**Background**

A toy company wants a remote-controlled, programmable dancing robot for children of about six and older. It carries a dart launcher on one arm and a shield on the other, and comes with a gamepad remote. Children will run it on smooth floors at home and also play with it as a figure, so it will be posed, grabbed and held while it moves.

**Goals**

- Stands 310 mm tall and weighs no more than 900 g with the remote.
- Glides and spins at 0.2 m/s or more. It also shuffles, with its legs visibly stepping in turn and its body upright.
- Swings its arms in turn, at least 20° each way, about once a second.
- Arms, elbows and head can be posed by hand and stay put.
- Repeats a programmed dance with music and light, and reacts to a tap on the head or a wave. Repeating it closely enough for the eye will do.
- Dances for at least 45 minutes on a 3.7 V rechargeable supply, charged through USB-C.
- The remote gives twenty commands and runs on two AAA cells.

**Constraints**

- EN 71-1 and ASTM F963 apply. The dart leaves with no more than 0.08 J, and the launcher must not fire a nail or stick of 2 mm or thicker.
- Nothing breaks if an arm is forced or held during a dance, or if one foot is pushed fore and aft with 30 N while the other is held.
- Battery compartments open only with a tool.
- Wires and screws stay out of sight from the front.
- 100,000 a year. It is a middle-priced toy, so the cost of parts and assembly weighs heavily. Processes and suppliers are open.

---

**What a child and a floor do to it**

1. **Load cases.** At 900 g, less about 85 g of remote, the robot presses on the floor with 8 N. The harder case is the forced leg. The ankle lies 90 mm below the hip, so 30 N at a foot puts 30 × 90 = 2,700 N mm on the hip. The legs are sized by that, not by the dance.

**Stepping without balancing**

2. **Wheels in the feet, no motors in the hips.** A true walker must carry 8 N over a foot 42 mm off centre, which is 336 N mm to balance at every step. That needs more motors and sensors. A rigid figure on a wheeled base is cheaper but never steps. Here each foot has two driven 24 mm wheels in front and a free roller behind. Both feet together glide, opposed feet spin, and alternate pulses swing the legs.

3. **A rocker ties the hips.** With free hips both legs could swing the same way and the body would fall. A pin 11 mm below each hip axis sits in a fork of one pivoting rocker, so one leg goes forward as the other goes back. The link shaft, in a slot of each thigh, stops the swing at 17°.

4. **A centring spring holds the legs level.** It has 0.9 mm wire, 3.5 coils and about 5.2 N/mm. Preloaded by 1.5 mm it gives 8 N, so each foot must pull with about 0.5 N before the legs part. At full stride it gives about 24 N, or 24 × 14 × 0.69 ≈ 230 N mm at the hips. At the mass limit the weight above the ankles spreads the legs with about 6.5 N × 26 mm = 170 N mm, so the spring wins by about 60 N mm, before friction. That is only 60 / (2 × 90) = 0.33 N a foot, or 0.08 mN m at a stopped motor, too little to count on. The controller has to drive the feet level after a step.

5. **Soles stay flat.** An acetal link inside each leg runs from a lever of 13 mm at the hip to one of 11 mm at the ankle, and its slanted slot bends the knee. A 9 N spring in front of the ankle keeps it taut, so the pivots stay on one side of their play.

6. **Steel through the pelvis.** Hardened shafts of 5 and 4 mm run from leg to leg through a nylon hip plate. Separate stubs would put each leg's bending into its own plastic boss.

**Three motors, mostly shared gears**

7. **Feet.** Each has a 130-size brushed motor, 9,000 rpm at 1.1 mN m, and three spur stages of 4 × 4 × 3 = 48:1. A worm would be shorter, but it could lock when a child pushes the toy along.
   - Speed: 9,000 / 60 / 48 × π × 24 mm = 0.24 m/s.
   - Force: 35 mN m after losses / 12 mm = 2.9 N a foot, against the 0.5 N that parts the legs. Floor grip is the tighter limit.
   - Last gear, stalled at 100 mN m: 13 N on a tooth 2.7 mm wide, about 33 MPa with a form factor of 0.3.

8. **Arms.** A motor in each shoulder would have to reverse at every stroke and know its position. One motor turning a cross shaft does neither. Two 5.2 mm cranks in opposite phase rock 12 mm levers by about 26° each way. One more 3:1 stage gives 144:1, or 62 swings a minute. That stage is 6.7 mm wide, because it sees up to 270 mN m.

9. **Arms that give way.** The launcher arm, about 85 g, swings up to 26° each way and needs 0.83 N × 50 mm × sin 26° = 18 N mm, plus a little to reverse it. A twelve-tooth face clutch under a 9 N spring slips at an estimated 80 N mm. That carries the arm, spares the gears, and lets a child pose it in 30° steps. The rods are 23.5 mm long, which centres the swing on one of these steps. With 25.3 mm a hanging arm would swing 35° forward but only 16° back, 4° too little. Rubber rings hold elbows and neck by friction.

**A launcher made for its own dart**

10. The main spring falls from 5.2 to 0.7 N over 20 mm: (5.2 + 0.7) / 2 × 0.02 = 0.06 J. The dart's tail is three 0.9 mm fins, which pass three 1.15 mm slots in a wall across the barrel. The largest round rod that fits where the slots meet is 2 × 1.15 / √3 = 1.3 mm. A plain 4.4 mm barrel would take most nails.

**Shells, tools and materials**

11. **Injection moulding for nearly everything.** At 100,000 a year the tools pay back, and colour goes into the plastic instead of onto it. Shells are ABS with 1.8 mm walls. Limbs part on their middle planes, so pivots, ribs and screw bosses come out of a straight pull. Only toe cap, shield, muzzle and upper arm need slides.
    - Gears, gearboxes, links, wheels and clutches: acetal, for low friction.
    - Visor, eye lens and dome: polycarbonate. Tyres and dart cup: TPE.
    - Shafts: cut from wire and knurled; the wheel axle and crank shaft are also upset for a collar. Springs: coiled.

12. **Hidden joints.** Leg screws enter from the inner side, and torso, head and arm screws from behind. Trim is trapped between halves or cemented on pegs; the chest plate is screwed from inside and each toe cap from below.

**Power, wires and senses**

13. A protected 3.7 V, 1.2 Ah cell lies in the back. A dance takes about 1.05 A, so it lasts 1.2 / 1.05 = 1.1 h. Each motor has a 0.65 A resettable fuse, and the controller cuts off a stalled one. Moves are timed, without encoders.

14. Two wires run up each leg beside the link and leave through an 8 mm hole that passes their plug. Ten pass the hollow neck. A gesture sensor looks through the visor, and a foil under the crown senses touch. The remote has twenty carbon-pill keys on one silicone mat.

**Bought parts**

- Motors, cells, speaker, microphone, slide switch and carbon pills
- Dowel pins, E-clips and O-rings
- 73 screws, two of them captive in the battery doors

**Order of assembly**

1. Close the three gearboxes; press on the wheels.
2. Press both shafts into the hip plate; add rocker and spring. Build each leg on its outer halves, slide it on, and fit clip and hip cover.
3. Press the cranks on the arm drive and fit rods, levers and clutches. Build the launcher; close forearms and shoulders round links and clutches. Close the head round visor, eye board, speaker and ears.
4. Fit dome, panels, chest plate and lamp board to the front torso shell.
5. Lay in legs, arm drive and head. Set the main board on its posts and plug in all leads but the cell's while the back is open.
6. Screw on the back shell, which clamps the board. Plug in the cell through the window in its bay, and fit the cover.

For service, the cell comes out behind one screw, and the torso opens with six.

**Check against the brief**

- Height 310 mm: met, 255 mm to the head's centre and 55 mm to the crown's top.
- Mass up to 900 g: met on an estimate of 730 g; to be weighed.
- 0.2 m/s: met for the glide with 3.7 V at the motor, 0.24 m/s at rated load. With the cell nearly empty it will fall short, but the 45 minutes asked take only 1.05 A × 0.75 h = 0.79 Ah of its 1.2 Ah and leave it near 3.7 V. At a dance's 0.3 A a motor, with 0.2 ohm in the supply and 2.7 ohm in each motor's branch, 1.05 × 0.2 + 0.3 × 2.7 = 1.0 V is then lost. At rated load the winding alone loses 0.55 A × 3.7 V / 1.6 A = 1.3 V, so the 0.24 m/s holds. For the spin it isn't shown: the rollers, 68.5 mm behind the wheel axle, are then dragged sideways, and the grip and torque this takes must be worked out.
- Stepping upright: to be tested. The body should list about 2° at full stride, a waddle that stays open: the buyer must say whether it counts as upright, or the knee's slot must change. Slippery floors may stop the legs parting; the tyres would then need a softer TPE.
- Arm swing: met by calculation, about 26° each way. The shoulder lies 27 mm above the crank shaft, and at the ends of a stroke rod and crank together span 23.5 ± 5.2 mm. The lever then stands arccos((27² + 12² − 28.7²) / 648) = 85.6° and arccos((27² + 12² − 18.3²) / 648) = 33.9° from the line between the two, against 60° when the arm hangs straight. The screw in the lever's pin stays 18.3 − 4.1 − 3 = 11 mm clear of the crank's hub.
- Arm rate: met, 62 a minute.
- Posing by hand: to be tested for friction.
- Repeated dance, music, light, tap and wave: to be tested. Timed moves drift as the cell runs down: from 4.2 to 3.7 V, less 1.0 V lost, the motors slow by 1 − 2.7 / 3.2 = 16%, so the controller must stretch the moves to match.
- 45 minutes: met by calculation, 1.1 h. Charging, through a USB-C socket behind its opening in the back shell, takes over four hours at 0.3 A; the brief sets no time.
- Twenty commands, two AAA cells: met.
- Dart energy and foreign rods: met, 0.06 J and 1.3 mm. The rest of EN 71-1 and ASTM F963: to be tested.
- Forced or held arm: to be tested; the clutch is there for it at the shoulder. The elbow has only its stop lugs, whose strength is still to be calculated.
- 30 N on a foot: to be tested. The hip pin sees 2,700 / 11 = 245 N and about 20 MPa, but knee and link are not proven; their stresses are needed before release. The hips have no clutch; I chose thick pins over two more mechanisms.
- Battery doors need a tool: met, a captive screw holds each.
- Wires and screws hidden from the front: met.
- Cost: not costed; parts, tools and assembly have to be priced.

**To do next**

1. Turn the cranks through a full circle with both arms hanging.
2. Get sample motors and time a glide and a spin after 45 minutes of dancing, and again on a nearly empty cell.

design.py (build123d, millimetres) builds the pieces and their assembly, and ends with product, the parts list, where each made piece names the folder of its shop programs. Its other words: bodies: what moves as one, the first standing still; joins: how the copies of a body hold; joints: a tree, each at 0 in the pose drawn; stops: copies that meet at the end of a range; loops: pins that close a linkage; couples: gears, screws, belts and cables; followers: pushed along until they touch; rolls: how it runs on the floor; springs: their two ends; cables: drawn only; order: each copy with the way it comes from, and how far; show: about six seconds of the product at work; along: threaded on before the wire is fixed; beside: lies by the product; yearly: how many are made in a year; spec: the ratings, loads, sizes and flows of such a product; drives: what moves each axis; tools: tool points with their payload. Part 1 of 4:

FILE: design.py
"""Remote-controlled dancing toy robot with dart launcher, shield and gamepad. It faces -y; its left hand is at +x."""

import math
from functools import cache

from build123d import *


# ---------------------------------------------------------------- sizes
# Heights are from the floor; a leg's x is from its middle plane, and the head's pieces are sized from its centre.

WALL, RIB, FLOOR = 1.8, 1.2, 1.4  # shells, ribs, and what a screw's head bears on
DRAFT, SHELL_DRAFT, PIN_DRAFT = 1.0, 1.5, 0.7
GAP, CLEAR, PLAY, GRIP = 0.1, 0.15, 0.3, 0.05  # round a trim piece; under a curved one; in a moulded pivot and in a press fit, on the diameter
PEG = 2.4  # locates a cemented trim piece
RELIEF, SEAM_WIDE = 0.5, 0.9  # how far a panel stands out or a seam sinks in, and a seam's width
FAR = 60  # beyond any shell's wall

# Thread-forming screws with their pilot and clearance holes, bosses, and the tubes that sink their heads
BIG = dict(d=2.6, long=8, head=4.9, high=2.16, pilot=2.0, clear=2.9, boss=5.6, spigot=4.6, bore=5.4, tube=8.0)
SMALL = dict(d=2.0, long=6, head=3.8, high=1.66, pilot=1.5, clear=2.3, boss=4.4, spigot=3.6, bore=4.3, tube=6.7)
CAPTIVE = dict(SMALL, long=8, waist=(1.4, 2.4), lip=1.65)  # its thread is driven through a battery door's lip, in which the waist then turns
WASHER_HEAD, SPIGOT_HIGH, PILOT_DEPTH = 6.0, 1.0, 8  # the deepest pilot hole is so many diameters

# Gear trains, with the 130-size motor (can 25 x 20 x 15, shaft 2); heights run from the can's front face
MODULE, SHIFT, BACKLASH, STAGE = 0.5, 0.4, 0.1, 10
MOTOR_TEETH, OUTPUT_TEETH = 8, 30
CAN, CAN_NOSE, CAN_TAIL, TERMINAL, MOTOR_SHAFT = (20.1, 15.1, 25), (6.15, 1.6), (10, 2), 7.3, (2, 9.5)
PINION_SPAN, PINION_CAP, PIN, AXLE_D, CRANK_SHAFT_D, AXLE_PLAY = (2.6, 6.6), (3.6, 10.4), (1.5, 16), 2, 3, 0.15
COLLAR, LEAD = (1.2, 0.8), 0.3  # a shaft's collar, on which its gear stops: how much wider it is, and how long; the lead-in of a bore
# Wheel's and pinion's teeth, the wheel's faces, the pinion's end
GEARS = {"First": (32, 8, 3.9, 5.8, 0.6), "Second": (32, 10, 0.9, 3.1, -2.6), "Third": (30, 10, -2.2, 0.1, -9.7)}
OUTPUT_WIDE, OUTPUT_HUB, END_PLAY, WIDER = 2.7, (5.4, 2.0), 0.2, 4  # the arms' last stage is so much wider than the feet's
WIRE_SLOT = (1.6, 13.4, -19)  # on a foot motor's cup, it grips both wires: width, top, far end
CASE_WALL, CASE_JOINT, CASE_FLOOR, CASE_ROOF, CASE_OUT, GEAR_ROOM, BEARING_D = 1.3, 1.0, -7.6, 7.4, 9.1, 9.0, 5.6

# Legs, as (y, z)
LEG_X, HIP, KNEE, ANKLE = 42, (0, 124), (-1, 68), (7, 34)
HIP_SWING, KNEE_SWING, ANKLE_SWING, LINK_SWING = 17, (-4.4, 6.2), (-13.7, 9.9), (-14.7, 15.4)
LINK_TOP, LINK_FOOT, LINK_THICK, LINK_EYE, LINK_PEG = (13, 124), (18, 34), 3.0, 3.6, 4.0  # the inner link keeps the sole flat
LINK = [(9.4, 124), (6.6, 88), (-3, 74), (-3, 61), (9.6, 46), (14.4, 34), (21.6, 34), (17.6, 47), (7, 60), (7, 68), (13, 84), (16.4, 124)]
CAM_ANGLE, CAM_TRAVEL = 59, 4.3  # its slanted slot bends the knee with the hip
# A spring in front of each ankle pulls with 9 N, 77 N mm, so that the link is always taut and no pivot of the leg changes sides in its play.
# Each of their bores is set off toward its slack side, and the robot stands upright when they are seated
ANKLE_SPRING, SPRING_PEGS, SPRING_PEG, SEATED = dict(wire=0.6, outer=5.5, active_coils=14, free_length=17, fitted_length=28.3), ((-7, 52), (1.5, 22)), 2.8, 0.07
HIP_SHAFT, LINK_SHAFT, HIP_KNURL, HIP_WALL, HIP_FLOAT = (5, 110.6), (4, 93), 16, 2.0, 0.4  # both run through the hip plate from leg to leg
CLIP, CLIP_SEAT, CLIP_WAY = (4, 9, 0.7), 11, 6  # DIN 6799 E-clip: groove, outside, thickness; it is pushed down a recess under the hip cover
ROCKER_DROP, ROCKER_PIN, ROCKER_ARM, ROCKER_PIVOT, ROCKER_WIDE, ROCKER_THICK = 11, (7.5, 10.5), 14.5, (8, 5), 21, 4.0  # a pin's tip and root; the pivot and its spigot
# It lies between two prongs of the rocker and two ribs of the pelvis, and holds the legs level until the feet pull apart with 0.5 N
HIP_SPRING, HIP_SPRING_Y = dict(wire=0.9, outer=8, active_coils=3.5, free_length=13.5, fitted_length=12), -14
# rows: z, front, back, half width outward, half width inward, fullness
THIGH = [(72, -17, 15, 16.5, 16, 0.95), (84, -18.5, 17, 17, 17.5, 0.92), (104, -19.5, 19, 17, 18.8, 0.84), (122, -19.5, 19.5, 14.8, 19, 0.74),
    (136, -16.5, 16.5, 10, 17, 0.64), (144.5, -9.5, 9.5, 5.5, 11, 0.6), (147.5, -3.5, 3.5, 2.5, 4.5, 0.58)]
THIGH_PANEL, THIGH_PANEL_X = [(-16.4, 73), (-17, 95), (3, 105), (14, 96), (14, 73)], 17.7
THIGH_SCREWS, THIGH_WIRE_HOLE = [((1, 93), 0, BIG), ((-5, 134.5), -3, BIG)], ((4.5, 135), 8)  # a JST PH plug passes the hole
TONGUE, TONGUE_X, TONGUE_MOUTH = [(-15.8, 75), (-15.2, 66.4, 3), (-8.5, 57.5, 5), (6.5, 57.5, 5), (13, 66.4, 3), (13.4, 75)], 9.5, 63
THIGH_PLATE = [(6, 80), (6.2, 94.5), (10.5, 97.5), (11, 110), (7.5, 125)]  # its right half, as (x, z); so are all symmetric outlines
THIGH_PLATE_Y, THIGH_TABS = (14, 20.5, 23), [(76.5, 81, 1.5), (124, 128.5, 2.4)]  # from, to, thickness
HIP_COVER, HIP_COVER_THICK, HIP_COVER_PEGS = [(-9.5, 108.5, 9), (9.5, 108.5, 9), (8, 140.5, 7), (-8, 140.5, 7)], 1.5, [(0, 113), (1.5, 136.5)]
SHIN = [(45.3, -11, 24, 22, 0.85), (55, -14, 19.5, 19, 0.88), (64.6, -15.5, 15.5, 17.6, 0.9)]  # z, front, back, half width, fullness
SHIN_SOLE, SHIN_TOP, SHIN_MOUTH, SHIN_CHEEK = 46.6, 63.7, 61, [(-10.6, 66), (-8.6, 60), (-4, 53), (7, 54), (8.8, 66)]
SHIN_CUFF, CUFF_SPAN = [(20, 0), (22.5, 0), (19.4, 24.3), (17.6, 24.3)], (130, 159)  # it closes the gap behind the instep: radius about the ankle and x; bearings
KNEE_BARREL, KNEE_CAP, KNEE_X, KNEE_TIP = 7.8, 9, (9.8, 18.1, 20.4), (-4, 81)
ANKLE_DISC, ANKLE_X, JOURNAL, ANKLE_MEET = (19, 15), (24, 27.5), 8, 10
# rows: y, sole, top, half width, fullness below and above, place of the crest
FOOT = [(-58, 1.5, 29, 22, 1, 0.86, 0.1), (-43, 1.5, 34.5, 24.6, 1, 0.86, 0.1), (-28, 1.5, 39, 26.6, 1, 0.84, 0.1), (-14, 1.5, 46, 27.6, 1, 0.86, 0.1),
    (8, 1.5, 48, 28, 1, 0.88, 0.1), (26, 1.5, 43, 26, 1, 0.82, 0.1), (35, 1.5, 37, 20.5, 1, 0.76, 0.1), (38, 3.5, 31, 14, 1, 0.72, 0.1)]
INSTEP = [(31, -30.5, 4, 16.5, 0.72), (46, -28.3, 2, 15.6, 0.72), (62, -24, 0, 14.6, 0.72)]
FOOT_MOUTH = [(-26, 63), (-19.5, 52), (-14.6, 40.5), (-14.2, 35), (-9, 35), (-7.6, 40.5), (27.5, 40.5), (29, 63)]
TOE_SEAM = [(-57.5, 33), (-52.5, 17), (-56, 11), (-51, 0)]
TOE_WALL = [(-55.7, 33), (-50.7, 17), (-52.8, 11), (-49.7, 0)]  # the back of the folded wall that carries the toe cap's shelf
TOE_BEAD, FOOT_CREASE, HEEL_LINE, FOOT_DIMPLE = 2.6, [(-52, 25.5), (-34, 32), (-23, 35), (-15.5, 38.6)], [(-6, 4.6), (16, 4.6)], ((-18, 19), 3.4)
FOOT_SCREWS = [((1.8, 10), 10, BIG), ((19, 11), 10, BIG), ((-42.5, 30.3), 0, BIG), ((-24.2, 49), 0, SMALL)]  # place, height at which the halves meet, kind
TOE = [(20.6, -50, -1), (16.8, -66, -1), (15.6, -65.4, 13), (11.5, -64.6, 18.4), (19.6, -50, 18), (12.5, -56, 25.6), (13, -50, 26.2)]  # corners of its inside (x, y, z)
SOLE_Z, TOE_SCREW_Y, TOE_SHELF = 1.5, -59.5, (-63, 4.9, 15.5)
WHEEL_D, WHEEL_RIM, TYRE_STRETCH, WHEEL_X, WHEEL_AXLE, AXLE_LONG = 24, 20, 0.6, (14.4, 19.4), (-39, 12), 36.8
ROLLER_D, ROLLER_WIDE, ROLLER_AXLE, ROLLER_PIN = 10, 12, (29.5, 5), (2, 20)
FOOT_TRAIN, FOOT_MOTOR_X, FOOT_COLUMNS, COLUMN_X = (45, -18, 3), 4.7, [(-48.6, 24.2), (-21, 31)], 13.8  # the bearing of each stage from the axle

# Torso rows: z, half width, depth in front, depth behind, fullness
TORSO = [(105, 11, 9, 8, 0.66), (109, 18.8, 20, 17, 0.68), (116, 21.4, 27.5, 22, 0.72), (127, 21.5, 31.5, 25, 0.74), (139, 31, 34.5, 27, 0.68), (151, 35.5, 37, 28, 0.68),
    (165, 42, 40, 29, 0.74), (180, 40.3, 41, 29, 0.8), (193, 40.3, 37.5, 28, 0.8), (203, 38.5, 29, 23, 0.78), (207, 32, 18, 17, 0.76)]
PELVIS_X = 21.5
SOCKET = [(20.6, 22.2), (23.4, 32), (24.6, 46)]  # radius about the hip axis, and x, of the room for a thigh
TORSO_SCREWS = [((26.5, 199.9), -10, BIG), ((21.5, 151), -20, BIG), ((11, 136), -17, BIG)]  # (x, z) and y of the meeting, each on both sides
BELLY, CROTCH, PANEL_RISE = [(0, 160), (19, 160), (21.5, 148), (19.5, 139), (11, 131), (9, 124), (0, 124)], [(0, 134), (6.5, 133), (10, 127), (8.5, 110), (0, 108.5)], 0.6
PELVIS_SEAMS = [[(30, 151), (25.4, 141.5), (20.4, 134.6)], [(19.2, 132.4), (17, 130.6), (13.6, 123), (10.6, 122)]]
CHEST = [(0, 199.5), (8, 200.3, 10), (16, 203.5, 10), (24, 213), (50, 213), (50, 158), (33, 155.5, 10), (19.5, 158.5), (15.5, 154.5), (0, 154.5)]
CHEST_THICK, CHEST_EDGE, CHEST_SCREWS = 2.0, [(-17, 215), (-17, 180), (-3, 166), (-3, 150)], [(0, 191), (26.5, 163), (-26.5, 163)]
MESH, MESH_PITCH, MESH_PEGS = [(35.5, 199.5), (28, 197.5), (20.5, 192.5), (18.5, 180.5), (26, 173), (35.5, 169.5), (38.6, 175.5),
    (37.4, 187)], 2.8, [(24.5, 186), (31, 177)]
MESH_FRAME, BREASTBONE = (1.5, [(33, 198.8), *MESH[1:5], (33, 170.4)]), [(4.5, 176), (8.5, 184), (9.5, 196.5), (0, 195.5)]
VENTS, VENT = [(15.4, 192.5), (14.4, 187.5), (13.4, 182.5)], (4.6, 1.8, 22)  # length, width, slant
DOME_Z, DOME_D, DOME_Y, RING_D, RING_Y = 165.5, 20, (45, 55), (31, 24), (44.5, 48)
CHEST_BOARD, CHEST_BOARD_Y, CHEST_BOARD_HOLES = (20, 33), 30.5, 13
PACK, PACK_Y = [(19, 111.5), (20.5, 122), (21.5, 134), (23, 188), (18, 196)], 36  # the raised back
# Width, height, z; the cover's half width, bottom, top
BAY, BAY_Y, CELL, COVER, COVER_SCREW_Z = (31, 43, 143.2), 22.8, (30, 42, 10), (16.7, 105, 168.4), 117.4
BATTERY_PAD, PAD_SQUEEZE = (22, 30, 2), 0.6
PLUG_WINDOW = [(6, 133), (6, 140), (8.6, 143), (8.6, 160.5)]  # in the bay's floor, for the cell's plug and the spare length of its lead
WELL, WELL_Y, USB_AT, SWITCH_AT = (30, 15, 180.5), 22.7, (-6.5, 180.5), (7.5, 180.5)
BOARD_THICK, MAIN_BOARD_Z, MAIN_BOARD_Y, BOARD_POST = 1.6, 175.6, 15.2, (3.2, 2.1)  # y of its parts' side; a post and its peg
MAIN_BOARD, MAIN_BOARD_HOLES = [(16.8, -28), (16.8, -22.6), (19.8, -19.8), (31, -19.8), (31, 20)], [(19, 158.6), (-19, 158.6), (19, 191)]
# The mouths of its sockets, at its lower and upper edge
MAIN_PLUGS = {"left motor": (-13.2, -28), "battery": (0, -28), "right motor": (13.2, -28), "chest": (-12.4, 20), "head": (0, 20), "arm motor": (17, 20)}
CHEST_PLUG, EYE_PLUGS = (0, -7.6), {"main": (0, 2), "speaker": (24, 15), "microphone": (-13, -16.4), "foil": (7.5, 15)}
WIRE_D, CELL_WIRE_D, SIGNAL_PLUG_HIGH = 0.9, 1.3, 4.2  # 26 and 22 AWG; an upright Molex PicoBlade plug
SIGNAL_PLUG, MOTOR_PLUG, CELL_PLUG = (1.25, 1.7), (2, 2.4), (2.5, 3)  # pitch, and height of the wires in a lying PicoBlade, JST PH and JST XH plug
SWITCH_BODY, SWITCH_KNOB, SWITCH_TRAVEL, SWITCH_LUG = (8.6, 4.4, 4.7), (2, 8), 2, (4.1, 1.5)  # place and hole of the frame's two lugs

# Arm drive
SHOULDER, CRANK_AXLE, ARM_TRAIN, ARM_MOTOR_X, ARM_COLUMNS = (0, 191), (0, 164), (160, 130, 65, 16), 4, [(-13.6, 155.6), (-17.1, 196)]
ARM_EARS, ARM_EAR_Y = [(-15, 171.6), (19, 180)], -14
CRANK, CRANK_X, LEVER, LEVER_X, ROD, ROD_THICK, CRANK_PIN, CRANK_POSE = 5.2, (23, 26.5), 12, (30, 32.9), 23.5, 2.5, 4, 38
CRANK_FLAT, LEVER_JOURNAL, LEVER_FLATS, BEARING_RIB_X = 1.05, 9, 6, (33.2, 34.8)
# The tapered journal's bores in rib and wall: play on its root, from, to, and the slack side to which each is set off, so that the arm's weight seats it level
LEVER_BORES = [(0.2, 32, 36, 270), (0.1, 36, 45, 90)]
CLUTCH_D, CLUTCH_X, CLUTCH_TEETH, CLUTCH_TOOTH, CLUTCH_BOSS = 18, (44.6, 47.5, 50.5), 12, (2.9, 0.4, 1.0), 9.2  # a tooth's root, tip and height
CLUTCH_SPRING, CLUTCH_LUG, CLUTCH_SET = dict(wire=1.0, outer=14, active_coils=3, free_length=15, fitted_length=9), 3, 7  # a hanging arm is so many teeth from its lever

# Arms, as the left one's (x, z). Shoulder rows: x, bottom, top, half depth, fullness below and above
SHOULDER_ROWS = [(42.6, 174, 209, 16, 0.7, 0.7), (45, 168, 213, 20.5, 0.72, 0.72), (50, 165.5, 214, 22.5, 0.8, 0.8), (60, 173.5, 211, 22.5, 0.9, 0.8),
    (70, 183.5, 207, 20.5, 0.9, 0.85), (78, 191.5, 204, 16.5, 0.9, 0.9), (83, 197.5, 201.5, 10, 0.8, 0.8)]
SHOULDER_SCREWS, THRUST = [((50.5, 177), -6, BIG), ((66.5, 195.3), -5, BIG)], (18, 40.7)
CAP_AT, CAP_SLOPE, CAP, CAP_LEVELS = (64, 203.5), 13, [(-16, -18.6), (7, -18), (16, -10), (16, 10), (7, 18), (-16, 18.6)], [(-1, 0), (4, 0.6), (9.5, 3.2)]
CAP_PANEL = [(-8, -11.5), (6, -11), (10.5, -6), (10.5, 6), (6, 11), (-8, 11.5)]
CAP_TABS = [(-16.2, 4.7), (16, 1.3)]  # along the cap, and top
ELBOW_AT, ELBOW_SLOPE, ELBOW_RANGE = (66, 182), 45, 60
# Radii, and places along the elbow's axis
LINK_CONE, LINK_NECK, LINK_COLLAR, ELBOW_FACE, ELBOW_JOURNAL, ELBOW_RING = (13, 8.8, 9), 9, (11.5, 13.6, 17), 17.3, (5.6, 21.6, 8, 25.3), (9, 1.5)
ELBOW_LUG = (2, 2.5)  # half width and height of the stop on the journal's flange
# rows: z, inner side, outer side, half depth, fullness
FOREARM = [(117, 89, 97, 6, 0.6), (122, 84, 102, 13, 0.65), (132, 79, 104.4, 17, 0.7), (145, 73, 105, 18.5, 0.75), (155, 70, 104, 18.5, 0.75), (168, 70, 100, 17, 0.74),
    (187, 70, 94, 11.5, 0.72)]
THUMB, FINGERS, KNUCKLE = [(67.5, 138), (74, 136), (89, 141.5), (84, 149), (75, 152.5), (68, 149)], [(68, 133.5), (74, 133), (87, 138.2), (93.5, 126), (90, 119),
    (79, 116.5), (70, 118)], ((76, 121.5), 7.5)
FOREARM_SCREWS, WRIST = [((97, 131), 0, BIG), ((87, 150), 0, BIG)], [(88, 149), (96, 153.5), (106, 153)]
CUFF_SEAM, FINGER_SEAM, FIST_Y = [(83.6, 172), (83.2, 159), (88, 149.4)], [(73, 130), (79.3, 124.5), (85.5, 128.8)], (18, 16.6)  # how far thumb and fingers stand out

# Launcher and shield, as (v, u): u runs up the barrel from the muzzle, v toward the forearm
MUZZLE_AT, BARREL_TILT, MOUNT_V = (133, 127), 20, 18.5
# Each hangs on a hollow tenon, whose flange the forearm's halves close on: its neck's ends and width, the forearm's wall there, the flange's overhang and thickness
MOUNT_U, MOUNT_WIDE, MOUNT_WALL, MOUNT_FLANGE, TENON_WALL = (38, 60), 9, 3, (2, 2.2), 1.5
# Corners of its inside (v, y, u): the outline, then the ridge
LAUNCHER = [(-13, 8.5, 31.7), (13, 10, 31.7), (16.7, 12, 43), (16.7, 11.5, 63), (3, 7, 77.5), (-3.5, 6, 78.5), (-13, 5, 67), (-17.5, 6, 41), (-3, 14, 31.7),
    (-7, 15.5, 44), (-3, 14.5, 66)]
LAUNCHER_FIN, LAUNCHER_SCREWS = [(-13.5, 67), (-13, 87.5), (-6.5, 95.5), (-3, 93.5), (5.5, 77)], [((-11.5, 45), -3, SMALL), ((11.2, 47.5), -3, SMALL),
    ((-9.4, 68.2), 0, SMALL)]
LAUNCHER_RIDGE, LAUNCHER_PANEL = [(-15, 41.5), (-12, 41.5), (0.8, 75), (-3.2, 76)], [(-1.5, 65), (3, 73.6), (15.6, 63), (15.6, 58), (11, 56)]
LAUNCHER_STUD, FIN_RIM = ((0, 36.5), 7), 2.4
MUZZLE_R, MUZZLE_U, MUZZLE_TAIL = (17.5, 14.5, 13.5), (11, 17, 21, 29.7), (5, 7, 33.8)
DART_D, DART_U, CUP_D, CUP_LONG, BARREL_D = 4.4, (-20, 40), 12, 11, 4.4
# The dart's tail is three fins, and a wall across the barrel has three slots for them. No rod of 1.5 or more passes it to reach the plunger (EN 71-1, ASTM F963)
DART_FIN, DART_FIN_U, GATE_SLOT, GATE_U = (2, 0.9), 11.5, 1.15, (13, 16)  # a fin's reach and thickness
DART_RING, DART_RING_U, OVERTRAVEL = (3.5, 1), 34.5, 1.2  # the ring holds the dart's tail by about 1 N; the plunger goes so far past its catch
PLUNGER_HEAD, PLUNGER_U, STROKE, CATCH_THICK, CATCH_TRAVEL, CATCH_HOOK, BUTTON = 10, 61.6, 20, 2.4, 1.8, 3.9, (-20, -15.8, 49, 66, 9)
CATCH_WINDOW, CATCH_BAR = 11.8, 2  # the window's width, which passes the head with all side play of catch and plunger, and the frame round it
MAIN_SPRING, CATCH_SPRING = dict(wire=0.5, outer=7.5, active_coils=8, free_length=31.5, fitted_length=8.5), dict(wire=0.3, outer=4, active_coils=6, free_length=14,
    fitted_length=10)
# Corners of its inside (u, y, height)
SHIELD = [(82, 8, -3), (70, 22, -3), (24, 25.5, -4), (-7, 10, -8), (80, 7, 3.5), (68, 20, 4), (24, 23, 4.5), (-6, 8, -1), (64, 9, 8.5), (24, 10, 10.5)]
SHIELD_RIM, SHIELD_BOSS = [(95, 0.4), (24, 0.8), (-20, -6)], [(6, 27), (9, 34), (8, 58), (4.5, 63)]

# Head, from its centre
HEAD_Z, HEAD_R, HEAD_SIDE, HEAD_BACK, HEAD_BOTTOM, BROW_R = 255, 49, 41, 42, -45.3, 50.6
FACE = [(0, 33), (23, 33), (31, 27), (39.5, 17), (40, -1), (39, -19), (26, -31), (0, -35)]
TEMPLE_R, TEMPLES = 51.2, [[(22, 39), (29.5, 32), (36, 32), (29, 47), (22, 47)], [(28.6, 28.2), (32.6, 30.4), (38, 24), (38.6, 16.5)]]  # the first runs on over the back
CHEEK_RIBS, CHEEK_RIB = [(26.8 - 0.7 * k, -29.5 - 2.4 * k) for k in range(5)], (3.6, 1)
# Corners of its inside
JAW = [(11.5, -39, -33), (11.5, -35, -43.3), (24.5, -33, -28), (23.5, -26, -40.5), (37, -22, -18), (36.5, -12, -24.5), (12.5, 3, -43.8), (24, 3, -40.9), (37.3, 3, -25),
    (37.6, 3, -17)]
VISOR = [(0, 21), (10, 20.5), (19.5, 19), (25, 21), (31, 15.5), (34, 6), (34.8, -3), (34, -11), (29, -17), (24.5, -19), (20, -18.5), (15, -23.5), (7.5, -25), (0, -25.3)]
VISOR_THICK, BEZEL, EYE_DOTS, EYE_AT, EYE_PITCH, EYE_DOT = 1.5, 4, [(0, 0), (1, 0), (2, 0), (0, 1), (1, 1), (2, 1), (0, 2), (2, 2), (0, 3)], (13, 8.4), 5, 3.4
MASK_Y, MASK_SCREWS, LENS_Y = 24, [(0, 27), (19, -28), (-19, -28)], (27, 28.5)
EYE_BOARD, EYE_BOARD_Y, EYE_BOARD_HOLES = (-28, 28, -20, 18), 22, [(0, 10), (0, -16.5)]
LENS, LENS_FEET = [(0, -2.6), (7.4, -2.6), (7.4, -10), (16, -10), (16, -7), (26.5, -7), (26.5, 14)], [(7.5, 9.4), (18, -4.4)]
# The gesture sensor looks through the visor. Its receiver and each emitter have a black tube of their own from the board to the visor
RECEIVER_AT, RECEIVER_ROOM, EMITTER_AT, EMITTER_ROOM = (0, -8), (9.4, 6.4), (21, -12), 5
HEAD_SCREWS = [((29, 27.5), -12, BIG), ((29.5, -27), -12, BIG)]
CHIN, CHIN_SIDE, MIC_Z, MIC = (7.5, -41, -29), [(-35, -41), (-41, -41), (-44.5, -34), (-43, -29), (-35, -29)], -35, (6, 2.7)
MIC_SEAT, MIC_HOLE, GATE_ROOM = 41.8, 2.2, (3.4, 1.6)  # the last is a relief under the chin for the stub of its gate
CROWN_X, CROWN_Z, CROWN_R, CROWN_STEP, CROWN_TOP, CROWN_FOOT = 22.5, 33, (48.4, 49.9, 52, 53.2), [(12.5, -30), (14, -8), (12.5, 24)], [(8.5, -22), (9.3, -8),
    (8.5, 5)], (25.5, 3, 37.6)
FOIL, FOIL_Y, FOIL_Z = (11, 16, 0.2), -8, 51.5
POD = [(19.2, 41.2), (22.5, 41.2), (22.4, 46.6), (21.2, 47), (21, 48.6), (18.8, 51), (17.6, 51), (17.6, 49.4), (19.1, 49.2)]
EAR = [(17, 41.3), (19, 41.3), (18.9, 49.1), (17.45, 49.1), (17.4, 52), (14.5, 55), (12.6, 55), (12, 54.2), (0, 54.6), (0, 52.8), (13.6, 52.8), (15.7, 51), (15.8, 47.5),
    (16.9, 47.3)]
FIN, FIN_X, POD_LEG = [(4.6, 17.2), (4.6, 23.5), (17, 43), (26, 43), (32, 31), (40, 26.5), (33, 12), (16.4, 7.4), (12.5, 13)], (41.3, 45.3), (3, 20, 25, 37.3)
POD_FLUTES, FIN_GROOVE = range(215, 250, 8), [(19.4, 38.5), (24.5, 32), (18.5, 21)]  # bearings
NECK_R, NECK_FLANGE, NECK_COLLAR, NECK_RING, NECK_RING_Z, NECK_TURN, NECK_LUG = (8.4, 11.1), (14, 202.4, 204.9), (16, 209.3), (20, 1.5), 207.3, 30, (4, 17.5)
SPEAKER, SPEAKER_BOSS_X, GRILLE, SPEAKER_PAD = (28, 3, 15, 5), 18.5, (2, 4.4), (12, 7, 2)  # diameter and depth of frame and magnet; holes and their pitch
CLAMP_HIGH = SPEAKER[3] + SPEAKER_PAD[2] - PAD_SQUEEZE

# Remote, lying on its back, as (x, y)
REMOTE_AT, REMOTE_TURN, REMOTE_SEAM, REMOTE_TOP, LOOP_HIGH = (190, 40), -20, 10, 19, 5.5
REMOTE = [(0, 32), (28, 32), (38.5, 39), (62, 24.5), (60, 7), (56.5, 3), (53, -28.5), (46, -36.5), (33, -37), (25.5, -24), (0, -24)]
LOOP_STEP, LOOP_WINDOW = [(60, -10.6), (60, -45), (20, -45), (25.5, -28.5), (34, -26.2)], [(49, -17.8), (48.8, -25), (35.5, -31), (33.8, -27.4)]
PANEL = [(0, 12.5), (19, 12.5), (25, 19), (26, 24.5), (29.5, 24.5), (41, -17), (32, -22.5), (24.5, -15), (21, -15), (17, -19), (7, -19), (5, -23), (0, -23)]
KEY_FIELD = [(0, 10.4), (28.4, 10.4), (34.8, -12.8), (7, -12.8), (4, -8.4), (0, -8.4)]
PANEL_FIELDS = [[(22.6, 12.2), (28, 12.2), (26.6, 16.6)], [(28, -14.6), (36.6, -14.6), (37.2, -16.6), (32.4, -19.4)]]
PANEL_KEYS, VOICE_KEY = [((16, 6), 15), ((0, 3), 8), ((11.5, -2), 8), ((23, -2), 8), ((11.5, -9.3), 8), ((25, -9.3), 8)], [(1.6, -11.5), (4.8, -17.2), (3, -20)]
WING_KEYS, WING_KEY, KEY_HIGH, KEY_TOP, PANEL_PEGS = [(42, 17.3), (49.5, 8.6), (40.5, 5.3), (47.3, -3.3)], [(4, -0.4), (-1, 5.6), (-4, 0.4),
    (1, -5.6)], 4.4, 22, [(27, 17), (33.5, -17)]
BROW, BROW_NOTCH, LAMP_AT, LAMP = [(18.5, 13.5), (18.5, 28)], [(8.5, 26.5), (10, 33)], (0, 21), (3, 4.4)
REMOTE_SCREWS, REMOTE_BOARD_Z, REMOTE_BOARD_HOLES = [(39.5, 29.8), (19, -18.2)], 13.6, [(32, -1), (-32, -1)]
REMOTE_BOARD = [(46, 26.5), (54, 14), (51, -9), (32, -14), (9, -14), (7, -21.4)]
KEYMAT, MAT_THICK = [(33.8, 10.5), (37, 25.4), (45, 25.4), (55.6, 12), (52, -10.4), (32, -14), (9, -14), (7.4, -21.5)], 1.0
KEY_TRAVEL, KEY_SKIRT, KEY_PILL = 0.7, (1.4, 0.75), (2.5, 0.5)  # how far a skirt spreads, and its wall measured level
AAA, CELL_BAY, CELL_Y, CELL_Z = (10.3, 44.3), (49.4, 22.4, 12.3), (12.8, 1.7), 7  # two IEC LR03 cells
DOOR, DOOR_SCREW, DOOR_SEAT, DOOR_SLIDE = (26.5, -8.6, 26.4), (0, 22.6), 1.9, 2
CONTACT, CONTACT_TAG, CELL_SPRING = (6, 9, 0.3), (1.6, 2.9), dict(wire=0.4, outer=5.5, active_coils=3, free_length=8, fitted_length=4.5)
POLE_GUARD = 0.6  # ribs stand so far before each plus contact, which a reversed cell then can't reach

# ---------------------------------------------------------------- sketches and features

SIDE, FRONT, TOP = Plane.YZ, Plane.XZ, Plane.XY  # sketches in (y, z), (x, z) and (x, y); heights run along +x, -y and +z


def tan(degrees):
    return math.tan(math.radians(degrees))


def polar(centre, radius, degrees):
    return (centre[0] + radius * math.cos(math.radians(degrees)), centre[1] + radius * math.sin(math.radians(degrees)))


def bearing(a, b):
    return math.degrees(math.atan2(b[1] - a[1], b[0] - a[0]))


def both(half):
    """A symmetric outline from its right half."""
    return [*half, *((-p[0], *p[1:]) for p in reversed(half) if p[0])]


def pairs(*places):
    return [(s * p[0], *p[1:]) for p in places for s in (1, -1)]


def rect(u0, u1, v0, v1):
    return [(u0, v0), (u1, v0), (u1, v1), (u0, v1)]


def around(at, wide, high):
    return rect(at[0] - wide / 2, at[0] + wide / 2, at[1] - high / 2, at[1] + high / 2)


def bar(a, b, wide, past=0.0):
    """A rectangle from a to b that runs on past both."""
    way = bearing(a, b)
    a, b = polar(a, -past, way), polar(b, past, way)
    return [polar(p, wide / 2, way + turn) for p, turn in ((a, -90), (b, -90), (b, 90), (a, 90))]


def stripe(line, across, up):
    """The outline between a line and its copy, shifted across and up."""
    return [*line, *((u + across, v + up) for u, v in line[::-1])]


def sketch(points, inset=0.0, r=0.0, height=0.0):
    """The edges of a polygon, moved inward by inset; a corner is rounded by its third number, or by r."""
    if sum(a[0] * b[1] - a[1] * b[0] for a, b in zip(points, [*points[1:], points[0]])) < 0:
        points = points[::-1]
    spots, bends = [Vector(p[0], p[1], height) for p in points], []
    for k, p in enumerate(spots):
        a, b = (p - spots[k - 1]).normalized(), (spots[(k + 1) % len(spots)] - p).normalized()
        turn = math.atan2(a.cross(b).Z, a.dot(b))
        p = p + Vector(-a.Y - b.Y, a.X + b.X) * (inset / (1 + a.dot(b)))
        radius = (points[k][2] if len(points[k]) > 2 else r) * (abs(turn) > 1e-3)
        radius = radius and max(radius - inset * math.copysign(1, turn), 0.2)
        reach = radius * abs(math.tan(turn / 2))
        bends.append((p - a * reach, a, p + b * reach, radius))
    edges = []
    for (start, way, end, radius), after in zip(bends, [*bends[1:], bends[0]]):
        edges += [Edge.make_tangent_arc(start, way, end)] if radius else []
        edges += [Edge.make_line(end, after[0])] if (after[0] - end).length > 1e-6 else []
    return edges


def flank(a, b):
    """The face between an edge and its like on the next level."""
    if a.geom_type == GeomType.LINE:
        return Face(Wire.make_polygon([a @ 0, a @ 1, b @ 1, b @ 0]))
    return Face.make_surface_from_curves(a, b)


def closed(faces):
    solid = Solid(Shell(faces))
    return solid if solid.volume > 0 else Solid(solid.wrapped.Reversed())


def pad(plane, points, *levels, r=0.0, edge=0.0):
    """An outline lofted through levels (height, inset); edge rounds the last one."""
    rings = [sketch(points, inset, r, height) for height, inset in levels]
    solid = closed([Face(Wire(rings[0])), Face(Wire(rings[-1])), *(flank(a, b) for low, high in zip(rings, rings[1:]) for a, b in zip(low, high))])
    if edge:
        solid = solid.fillet(edge, solid.edges().filter_by_position(Axis.Z, levels[-1][0] - 1e-3, levels[-1][0] + 1e-3))
    return plane.location * solid


def prism(plane, points, start, end, draft=DRAFT, inset=0.0, r=0.0, edge=0.0):
    """An outline extruded from start to end, narrowing by draft."""
    return pad(plane, points, (start, inset), (end, inset + abs(end - start) * tan(draft)), r=r, edge=edge)


def turned(plane, at, profile):
    """A profile (radius, height; a third number rounds that corner) revolved about the plane's normal."""
    face = Plane.XZ.location * Face(Wire(sketch(profile)))
    return plane.location * Pos(at) * Solid.revolve(face, 360, Axis.Z)


def post(plane, at, d, start, end, draft=0.0, lead=0.0):
    """A round post of diameter d at start, narrowing by draft toward end, where lead chamfers it."""
    tip, back = d / 2 - abs(end - start) * tan(draft), math.copysign(lead, end - start)
    return turned(plane, at, [(0, start), (d / 2, start), *([(tip, end - back)] if lead else []), (tip - lead, end), (0, end)])


def bore(d, start, end, at=(0, 0), plane=TOP):
    """A straight hole with a lead-in at start."""
    way = math.copysign(1, end - start)
    return turned(plane, at, [(0, start - way), (d / 2 + LEAD, start - way), (d / 2 + LEAD, start), (d / 2, start + way * LEAD), (d / 2, end), (0, end)])


def ball(radius, at=(0, 0, 0)):
    return Pos(at) * Rot(0, -90, 0) * Rot(0, 0, 180) * Solid.make_sphere(radius)  # its poles lie at the ears, its seam underneath


def faceted(points, grown=0.0):
    """The convex body on these corners, grown outward with round edges."""
    with BuildPart() as p:
        ConvexPolyhedron(points)
        if grown:
            offset(amount=grown, kind=Kind.ARC)
    return p.part.solid()


def slopes(values, steps):
    """Rates at each row of a curve that passes through all rows and never overshoots them."""
    rates = [(b - a) / h for a, b, h in zip(values, values[1:], steps)]
    return [rates[0], *(2 * p * q / (p + q) if p * q > 0 else 0 for p, q in zip(rates, rates[1:])), rates[-1]]


def body(at, rows, wall=0.0, ends=("round", "round"), side=1):
    """Half a sculpted link, lofted along the x of plane at and standing on that plane, which is its parting.
    A row is (x, from y, to y, height, fullness at from, fullness at to, place of the crest); fullness 0.55 is an ellipse and 1 nearly square.
    With wall it is the room inside (negative: a layer outside). An end is "round", "flat" or "open"."""
    rows = [(*r[:5], r[5] if len(r) > 5 else r[4], r[6] if len(r) > 6 else 0.5) for r in rows]
    steps = [math.hypot(b[0] - a[0], max(abs(b[i] - a[i]) for i in (1, 2, 3))) for a, b in zip(rows, rows[1:])]
    run = slopes([r[0] for r in rows], steps)
    rates = [slopes([r[i] for r in rows], steps) for i in (1, 2, 3)]
    nets, lean, last = [], tan(SHELL_DRAFT), len(rows) - 1
    for k, (x, y0, y1, high, full0, full1, crest) in enumerate(rows):
        end, keys = {0: ends[0], last: ends[1]}.get(k), []
        for value, rate, inward in zip((y0, y1, high), rates, (1, -1, -1)):
            length = math.hypot(run[k], rate[k])
            along, across = (-rate[k] / length * inward, run[k] / length * inward) if end != "round" else (0, inward * 0.2)
            if end:
                along = (1 if k == 0 else -1) * (-1 if end == "open" else 1)
            keys.append((x + wall * along, value + wall * across))
        (x0, y0), (x1, y1), (xc, high) = keys
        yc, tilt = y0 + (y1 - y0) * crest, lean * (1 - 2 * (x - rows[0][0]) / (rows[-1][0] - rows[0][0]))
        net = [(x0, y0, 0), (x0, y0 + lean * full0 * high, full0 * high), (xc, yc + (y0 + lean * high - yc) * full0, high), (xc, yc, high),
            (xc, yc + (y1 - lean * high - yc) * full1, high), (x1, y1 - lean * full1 * high, full1 * high), (x1, y1, 0)]
        nets.append([Vector(u + tilt * w, v, side * w) for u, v, w in net])
    ways = [[Vector(*w) for w in zip(*(slopes([tuple(n[j])[i] for n in nets], steps) for i in range(3)))] for j in range(7)]
    for k, end in ((0, ends[0]), (last, ends[1])):
        for way in ways if end == "round" else ():
            way[k] = Vector(way[k].X * 0.15, way[k].Y * 1.7, way[k].Z * 1.7)
    faces = [Face.make_bezier_surface([[nets[k][j], nets[k][j] + ways[j][k] * (h / 3), nets[k + 1][j] - ways[j][k + 1] * (h / 3), nets[k + 1][j]] for j in quarter])
        for k, h in enumerate(steps) for quarter in (range(4), range(3, 7))]
    rims = [Edge.make_bezier(nets[k][j], nets[k][j] + ways[j][k] * (h / 3), nets[k + 1][j] - ways[j][k + 1] * (h / 3), nets[k + 1][j]) for k, h in enumerate(steps)
        for j in (0, 6)]
    for net in (nets[0], nets[-1]):
        rims.append(Edge.make_line(net[0], net[6]))
        faces.append(Face(Wire([Edge.make_bezier(*net[:4]), Edge.make_bezier(*net[3:]), rims[-1]])))
    return at.location * closed([*faces, Face(Wire(rims))])


def fuse(*solids):
    """Adds features to the piece being built."""
    add(list(solids))


def cut(*solids):
    add(list(solids), mode=Mode.SUBTRACT)


def keep(solid):
    add(solid, mode=Mode.INTERSECT)


def hollow(room, *standing):
    """Cuts the room out of the piece being built, and leaves these ribs and bosses standing in it."""
    cut(room.cut(*standing) if standing else room)


def mirrored(part):
    """The piece of the other hand."""
    with BuildPart() as p:
        add(part)
        mirror(about=Plane.YZ, mode=Mode.REPLACE)
    return p.part


def capsule(a, b, r):
    return [(*p, r) for p in bar(a, b, 2 * r, r)]


def depth_to(room, plane, at, side):
    """How high the room is over a point of the parting."""
    line = Axis(plane.from_local_coords((*at, side * FAR)), plane.z_dir * -side)
    return max(abs(plane.to_local_coords(point).Z) for point, _ in room.find_intersection_points(line))


def pilot(plane, at, start, end, screw, deepest=PILOT_DEPTH):
    """A cored hole for a screw's thread, with a lead-in."""
    way, r = math.copysign(1, end - start), screw["pilot"] / 2
    end = start + way * min(abs(end - start), deepest * screw["pilot"])
    return turned(plane, at, [(0, start - way), (r + 0.3, start - way), (r + 0.3, start), (r + 0.05, start + way * 0.3),
        (r + 0.05 - abs(end - start) * tan(PIN_DRAFT), end), (0, end)])


def bearing_hole(plane, at, d, start, end, land=3.0):
    """A bore that fits for land from start, and is relieved from there to end."""
    step = start + math.copysign(land, end - start)
    return turned(plane, at, [(0, start), (d / 2, start), (d / 2, step), (d / 2 + abs(end - step) * tan(PIN_DRAFT), end), (0, end)])


def half_shell(plane, side, room, screws, sunk, *standing, draft=PIN_DRAFT):
    """Hollows the piece being built, which lies on that side of plane. screws are (place, height at which the halves meet, kind):
    one half has tubes that sink the heads, the other bosses whose spigots locate in the tubes."""
    size = "tube" if sunk else "boss"
    hollow(room, *standing, *(post(plane, at, s[size], meet, side * FAR, -draft) for at, meet, s in screws))
    past = [post(plane, at, s[size] - 0.2, side * 0.5, meet, draft) for at, meet, s in screws if meet * side < 0]
    spigots = [post(plane, at, s["spigot"], meet + side * 0.5, meet - side * SPIGOT_HIGH, DRAFT) for at, meet, s in screws if not sunk]
    for features in filter(None, (past, spigots)):
        fuse(*features)
    cut(*(sunk_hole(plane, at, meet, side, s) if sunk else pilot(plane, at, meet - side * SPIGOT_HIGH,
        side * min(depth_to(room, plane, polar(at, 1, a), side) for a in (45, 135, 225, 315)), s) for at, meet, s in screws))


def sunk_hole(plane, at, meet, side, s):
    socket, seat = (s["spigot"] + 0.2) / 2, SPIGOT_HIGH + FLOOR
    steps = [(0, -1), (socket, -1), (socket, SPIGOT_HIGH), (s["clear"] / 2, SPIGOT_HIGH), (s["clear"] / 2, seat), (s["bore"] / 2, seat),
        (s["bore"] / 2 + FAR * tan(PIN_DRAFT), FAR), (0, FAR)]
    return turned(plane, at, [(r, meet + side * h) for r, h in steps])


def seated(plane, at, height, side):
    """The place of a screw whose head lies on that side of a height."""
    return plane.location * Pos(*at, height) * Rot(0 if side > 0 else 180, 0, 0)


def sunk_places(plane, side, screws, kind):
    return [seated(plane, at, meet + side * (SPIGOT_HIGH + FLOOR), side) for at, meet, s in screws if s is kind]


# ---------------------------------------------------------------- standard parts


def screw(s, head=None):
    r, top = s["d"] / 2, s["head"] / 2
    with BuildPart() as p:
        washer = [(head / 2, 0), (head / 2, 0.5), (top, 0.5)] if head else [(top, 0)]
        fuse(turned(TOP, (0, 0), [(0, -s["long"]), (0.2 * r, -s["long"]), (r, 1.6 * r - s["long"]), (r, 0), *washer, (top, 0.58 * s["high"]), (0.68 * top, s["high"]),
            (0, s["high"])]))
        cut(*(prism(TOP, around((0, 0), *size), s["high"] + 0.1, s["high"] / 2, 5) for size in ((top, 0.6), (0.6, top))))  # cross recess
    return p.part


def make_shell_screw():
    return screw(BIG)


def make_small_screw():
    return screw(SMALL)


def make_washer_head_screw():
    return screw(SMALL, WASHER_HEAD)


def make_captive_screw():
    (waist, long), r = CAPTIVE["waist"], CAPTIVE["d"] / 2
    with BuildPart() as p:
        add(screw(CAPTIVE))
        cut(turned(TOP, (0, 0), [(waist / 2, 0), (waist / 2, -long), (r + 1, -long), (r + 1, 0)]))
    return p.part


def make_hip_clip():
    groove, outside, thick = CLIP
    with BuildPart() as p:
        with BuildSketch():
            Circle(outside / 2)
            Circle(groove / 2, mode=Mode.SUBTRACT)
            Rectangle(outside, 0.84 * groove, align=(Align.MIN, Align.CENTER), mode=Mode.SUBTRACT)
        extrude(amount=thick)
    return p.part


def dowel(d, long):
    with BuildPart() as p:
        Cylinder(d / 2, long, align=(Align.CENTER, Align.CENTER, Align.MIN))
        chamfer(p.edges().filter_by(GeomType.CIRCLE), d / 10)
    return p.part


def make_gear_pin():
    return dowel(*PIN)


def make_long_gear_pin():
    return dowel(PIN[0], PIN[1] + WIDER)


def make_roller_pin():
    return dowel(*ROLLER_PIN)


def coil(outer, wire, long):
    with BuildPart() as p:
        with BuildSketch():
            Circle(outer / 2)
            Circle(outer / 2 - wire, mode=Mode.SUBTRACT)
        extrude(amount=long)
    return p.part


def foam_pad(wide, high, thick):
    with BuildPart() as p:
        with BuildSketch():
            RectangleRounded(wide, high, 2)
        extrude(amount=thick)
    return p.part


def o_ring(bore, cord):
    with BuildPart() as p:
        Torus((bore + cord) / 2, cord / 2)
    return p.part


# ---------------------------------------------------------------- gear trains


def toothed(teeth, start, end):
    """Involute spur teeth at 20 degrees; pinions are shifted outward and their wheels inward."""
    shift, angle = SHIFT if teeth < 17 else -SHIFT, math.radians(20)
    pitch = MODULE * teeth / 2
    base, tip, root = pitch * math.cos(angle), pitch + MODULE * (shift + (0.85 if teeth < 17 else 1)), pitch + MODULE * (shift - 1.2)
    involute = lambda a: math.tan(a) - a
    half = lambda r: math.degrees((MODULE * (math.pi / 2 + 2 * shift * math.tan(angle)) - BACKLASH / 2) / (2 * pitch) + involute(angle) - involute(math.acos(min(base / r, 1))))
    low, edges = max(base, root), []
    for k in range(teeth):
        spot = lambda r, side, k=k: Vector(*polar((0, 0), r, 360 * k / teeth + side * half(r)), start)
        for side in (-1, 1):
            edges.append(Edge.make_three_point_arc(*(spot(r, side) for r in (low, 0.55 * low + 0.45 * tip, tip))))
            edges += [Edge.make_line(spot(root, side), spot(low, side))] if low > root else []
        edges += [Edge.make_line(spot(tip, -1), spot(tip, 1)), Edge.make_line(spot(root, 1), spot(root, -1, k + 1))]
    return Solid.extrude(Face(Wire(edges)), (0, 0, end - start))


def cluster_gear(name):
    wheel, pinion, low, high, end = GEARS[name]
    with BuildPart() as p:
        fuse(toothed(wheel, low, high), toothed(pinion, end, low))
        cut(bore(PIN[0] + 0.12, end, high + 1))
    return p.part


def make_first_gear():
    return cluster_gear("First")


def make_second_gear():
    return cluster_gear("Second")


def make_third_gear():
    return cluster_gear("Third")


def make_output_gear():
    with BuildPart() as p:
        fuse(toothed(OUTPUT_TEETH, 0, OUTPUT_WIDE), post(TOP, (0, 0), OUTPUT_HUB[0], 1, -OUTPUT_HUB[1], DRAFT))
        cut(bore(AXLE_D - GRIP, -OUTPUT_HUB[1], 5))
    return p.part


def make_crank_gear():
    wide, hub = OUTPUT_WIDE + WIDER, CRANK_SHAFT_D / 2 + 1.6
    with BuildPart() as p:  # cored between hub and rim
        fuse(toothed(OUTPUT_TEETH, 0, wide))
        cut(bore(CRANK_SHAFT_D - GRIP, 0, 10), turned(TOP, (0, 0), [(hub, -1), (5.1, -1), (5, wide - 2), (hub + 0.1, wide - 2)]))
    return p.part


def make_motor_pinion():
    with BuildPart() as p:  # its cap begins beyond the first gear's face and stops on the end of the shaft
        fuse(toothed(MOTOR_TEETH, *PINION_SPAN), post(TOP, (0, 0), PINION_CAP[0], PINION_SPAN[1], PINION_CAP[1], DRAFT))
        cut(bore(MOTOR_SHAFT[0] - GRIP, PINION_SPAN[0], MOTOR_SHAFT[1]))
    return p.part


def can_room(grown, start, end, draft=0.0):
    """The motor's round can with its two flats, which face along x."""
    return post(TOP, (0, 0), CAN[0] + 2 * grown, start, end, draft) & prism(TOP, around((0, 0), CAN[1] + 2 * grown, 2 * CAN[0]), start, end, draft)


def make_motor_can():
    with BuildPart() as p:
        fuse(can_room(0, -CAN[2], 0), post(TOP, (0, 0), CAN_NOSE[0], -1, CAN_NOSE[1]), post(TOP, (0, 0), CAN_TAIL[0], 1 - CAN[2], -CAN[2] - CAN_TAIL[1]))
        fuse(*(prism(TOP, around((0, s * TERMINAL), 2, 0.4), 1 - CAN[2], -CAN[2] - CAN_TAIL[1], 0) for s in (1, -1)))
        cut(post(TOP, (0, 0), MOTOR_SHAFT[0] + 0.06, -CAN[2], 5))
    return p.part


def make_motor_shaft():
    with BuildPart() as p:
        fuse(post(TOP, (0, 0), MOTOR_SHAFT[0], 0.1 - CAN[2], MOTOR_SHAFT[1], lead=0.2))
    return p.part


def shaft_profile(d, long, collar=None):
    """A pointed shaft about its middle as (radius, height), with a collar that ends at that height."""
    r, end, wide = d / 2, long / 2, (d + COLLAR[0]) / 2
    upset = [] if collar is None else [(r, collar - COLLAR[1]), (wide, collar - COLLAR[1]), (wide, collar), (r, collar)]
    return [(0, -end), (r - LEAD, -end), (r, LEAD - end), *upset, (r, end - LEAD), (r - LEAD, end), (0, end)]


def train(output, bearings):
    """The axes of a train as (y, z), from the motor's to the output's."""
    axes = [output]
    for way in bearings:
        axes.insert(0, polar(axes[0], STAGE, way))
    return axes


def clusters(axes):
    return list(zip(GEARS, axes[1:-1]))


def output_face(axes):
    """The height of the output gear's near face."""
    return GEARS[clusters(axes)[-1][0]][4] + 0.4


def deeper(axes):
    """How much deeper the case of this train is, for a wide last stage."""
    return WIDER * (len(clusters(axes)) == len(GEARS))


def at_motor(axes):
    return Pos(axes[0]) * Rot(0, 0, bearing(axes[1], axes[0]))


def gear_housing(axes, columns, end, grown):
    """The outside of one half of a gearbox, or with grown 0 its inside, from the joint to end."""
    rounds = [post(TOP, at, 2 * (GEAR_ROOM + grown), CASE_JOINT, end, DRAFT) for at in axes[1:]]
    webs = [prism(TOP, bar(at, min(axes, key=lambda a: math.dist(a, at)), 3.0), CASE_JOINT, math.copysign(5, end)) for at in columns if grown]
    return rounds[0].fuse(*rounds[1:], *webs)

def gear_case(axes, columns, axle, reach, column_end):
    """The motor's side of a gearbox, in (y, z, height): a cup for the can, a boss for each pin, and the output's bearing."""
    floor, out = CASE_FLOOR - deeper(axes), -CASE_OUT - deeper(axes)
    with BuildPart() as p:
        fuse(gear_housing(axes, columns, out, CASE_WALL), at_motor(axes) * can_room(CASE_WALL + 0.35, CASE_JOINT, -CAN[2] - CASE_WALL - 0.1, PIN_DRAFT))
        fuse(post(TOP, axes[-1], BEARING_D, floor - 0.5, -reach, PIN_DRAFT), *(post(TOP, at, SMALL["tube"] + 0.4, CASE_JOINT, -column_end, PIN_DRAFT) for at in columns))
        bosses = [post(TOP, at, 4.0, GEARS[name][4] - END_PLAY, out, -DRAFT) for name, at in clusters(axes)]
        hollow(gear_housing(axes, (), floor, 0), *bosses, at_motor(axes) * can_room(CASE_WALL, -3, out, -DRAFT))
        cut(at_motor(axes) * can_room(0.35, CASE_JOINT + 0.1, -CAN[2] - 0.1, PIN_DRAFT))
        cut(post(TOP, axes[0], CAN_TAIL[0] + 0.1, -CAN[2], -FAR), at_motor(axes) * prism(TOP, around((0, 0), 3.6, 2 * TERMINAL + 2.4), -CAN[2], -FAR, 0, r=1))
        cut(bearing_hole(TOP, axes[-1], axle + AXLE_PLAY, -reach - 0.01, 0), *(bearing_hole(TOP, at, PIN[0] + 0.04, -PIN[1] / 2 - 0.1 - WIDER * (name == "Third"), 2)
            for name, at in clusters(axes)), *(sunk_hole(TOP, at, CASE_JOINT, -1, SMALL) for at in columns))
    return p.part


def gear_cover(axes, columns, axle, reach):
    """The other side: a saddle for the can's nose, a hole for the pinion's cap, the pins' bosses, and a stop post over each gear that lies behind another."""
    face = GEARS["First"][3] + END_PLAY
    with BuildPart() as p:
        fuse(gear_housing(axes, columns, CASE_OUT, CASE_WALL), at_motor(axes) * can_room(CASE_WALL + 0.35, CASE_JOINT, CASE_OUT, DRAFT))
        fuse(*(post(TOP, at, SMALL["tube"] + 0.4, CASE_JOINT, CASE_OUT, PIN_DRAFT) for at in columns), post(TOP, axes[-1], BEARING_D, CASE_ROOF + 0.5, reach, PIN_DRAFT))
        bosses = [post(TOP, at, axle + 2.6 if at is axes[-1] else 4.0, face, CASE_OUT, -DRAFT) for at in axes[1:]]
        stops = [post(TOP, polar(at, 2.8, bearing(before, at)), 2.4, GEARS[name][3] + END_PLAY, CASE_ROOF + 0.5, -DRAFT)
            for (name, at), before in zip(clusters(axes)[1:], axes[1:])]
        hollow(gear_housing(axes, (), CASE_ROOF, 0).fuse(at_motor(axes) * can_room(0.35, CASE_JOINT, CASE_ROOF, DRAFT)), *bosses)
        fuse(*stops)
        saddle = post(TOP, (0, 0), CAN_NOSE[0] + 3, 0.1, CASE_ROOF + 0.5, -DRAFT) & prism(TOP, rect(-0.5, 10, -10, 10), 0.1, CASE_ROOF + 0.5, -DRAFT)
        fuse(at_motor(axes) * saddle.cut(post(TOP, (0, 0), CAN_NOSE[0] + 0.1, 0, CASE_OUT, PIN_DRAFT)),
            *(post(TOP, at, SMALL["spigot"], CASE_JOINT + 0.5, CASE_JOINT - SPIGOT_HIGH, DRAFT) for at in columns))
        cut(bearing_hole(TOP, axes[-1], axle + AXLE_PLAY, reach + 0.01, 0), *(bore(PIN[0] + 0.04, face, PIN[1] / 2 + 0.1, at) for _, at in clusters(axes)),
            post(TOP, axes[0], PINION_CAP[0] + 1, CASE_ROOF - 1, CASE_OUT + 1))
        cut(post(TOP, axes[-1], axle + 1.6, face - 0.1, face + 0.7, 45))
        cut(*(pilot(TOP, at, CASE_JOINT - SPIGOT_HIGH, CASE_OUT, SMALL) for at in columns),
            *(post(TOP, at, SMALL["bore"] + 0.2, CASE_OUT - 3, CASE_OUT + 1) for at in columns))
    return p.part


def gear_places(axes, x):
    """Where the motor's shaft, the cluster gears and the output gear sit, each turned to mesh with the one before."""
    counts = [(None, MOTOR_TEETH), *(GEARS[name][:2] for name, _ in clusters(axes)), (OUTPUT_TEETH, None)]
    turns = [0]
    for k in range(1, len(axes)):
        way = bearing(axes[k - 1], axes[k])
        turns.append(way + 180 + (180 - (turns[-1] - way) * counts[k - 1][1]) / counts[k][0])
    return [SIDE.location * Pos(*at, x + (output_face(axes) if at is axes[-1] else 0)) * Rot(0, 0, turn) for at, turn in zip(axes, turns)]


FOOT_AXES = train(WHEEL_AXLE, FOOT_TRAIN)
AXLE_COLLAR = FOOT_MOTOR_X + output_face(FOOT_AXES) - OUTPUT_HUB[1]


def make_foot_gear_case():
    wide, top, end = WIRE_SLOT
    with BuildPart() as p:  # two ribs on the motor's cup relieve its tags of the leg's pull on the wires
        add(gear_case(FOOT_AXES, FOOT_COLUMNS, AXLE_D, WHEEL_X[0] - END_PLAY + FOOT_MOTOR_X, COLUMN_X + FOOT_MOTOR_X))
        fuse(*(at_motor(FOOT_AXES) * prism(TOP, rect(s * (wide / 2 - 0.15), s * (wide / 2 + RIB + 0.2), CAN[0] / 2 + 0.6, top + 0.2), CASE_JOINT, end, 0.52)
            for s in (1, -1)))
    return p.part


def make_foot_gear_cover():
    return gear_cover(FOOT_AXES, FOOT_COLUMNS, AXLE_D, WHEEL_X[0] - END_PLAY - FOOT_MOTOR_X)


def make_wheel_axle():
    with BuildPart() as p:
        fuse(turned(TOP, (0, 0), shaft_profile(AXLE_D, AXLE_LONG, AXLE_COLLAR)))
    return p.part


def make_wheel():
    wide, r = WHEEL_X[1] - WHEEL_X[0], WHEEL_RIM / 2
    with BuildPart() as p:  # the blind hub stops on the axle's end; the tyre is stretched over twelve ribs on the rim, against a flange
        fuse(turned(TOP, (0, 0), [(0, 0), (r + 0.9, 0), (r + 0.9, 0.9), (r + 0.02, 0.9), (r - 0.03, wide), (r - 1.3, wide), (r - 1.4, 1.5), (2.7, 1.5), (2.6, wide), (0, wide)]))
        cut(bore(AXLE_D - GRIP, 0, AXLE_LONG / 2 - WHEEL_X[0]))
        fuse(*(post(TOP, polar((0, 0), r - 0.3, 30 * k + 15), 1.1, 0.5, wide - 0.4, DRAFT) for k in range(12)))
    return p.part


def make_tyre():
    wide, r, bore = WHEEL_X[1] - WHEEL_X[0], WHEEL_D / 2, (WHEEL_RIM - TYRE_STRETCH) / 2
    with BuildPart() as p:
        fuse(turned(TOP, (0, 0), [(bore, 0.9), (r, 0.9), (r - 0.04, wide, 0.8), (bore - 0.05, wide)]))
    return p.part


def make_roller():
    r, half, bore = ROLLER_D / 2, ROLLER_WIDE / 2, ROLLER_PIN[0] / 2 + 0.1
    with BuildPart() as p:  # cored from both ends, and crowned for its draft
        side = [(r - 0.07, half), (r - 1.3, half), (r - 1.4, 0.7), (2.3, 0.7), (2.2, half), (bore, half)]
        fuse(turned(TOP, (0, 0), [(r, 0), *side, *((u, -h) for u, h in side[::-1])]))
    return p.part


# ---------------------------------------------------------------- legs
# Each half is built on the +x side of the leg's middle plane; the screws go in from the inner side.

UPRIGHT_X = Plane((0, 0, 0), x_dir=(0, 0, 1), z_dir=(-1, 0, 0))  # rows along z, across y
UPRIGHT_Y = Plane((0, 0, 0), x_dir=(0, 0, 1), z_dir=(0, 1, 0))  # rows along z, across x
ROCKER_AT = polar(HIP, ROCKER_DROP, 270)


def notch(plane, points, side=1, r=0.0, end=FAR):
    """A cut in the rim of a half shell, which widens toward the parting."""
    return prism(plane, points, -side * 0.01, side * end, PIN_DRAFT, r=r)


def peg_posts(pegs, inner):
    """Posts that stand on the wall of a half; pegs are (place, diameter, half the gap between the two posts)."""
    return [post(SIDE, at, d + (2.2 if inner else 1.0), gap, FAR, -0.52) for at, d, gap in pegs]


def bridge_posts(pegs, inner, room):
    """The outer half's pegs cross the gap into the inner half's posts."""
    if inner:
        cut(*(bore(d + 0.16, gap, gap + 3, at, SIDE).fuse(post(SIDE, at, d, gap, min(depth_to(room, SIDE, at, 1) - 2, ANKLE_X[0] - 4), PIN_DRAFT)) for at, d, gap in pegs))
    else:
        fuse(*(post(SIDE, at, d + 0.08, gap + 1, -gap - 2.6, 0.52, LEAD) for at, d, gap in pegs))
        cut(*(post(SIDE, at, d - 2, -gap - 3, gap + 7, 0.52) for at, d, gap in pegs if d > 3))
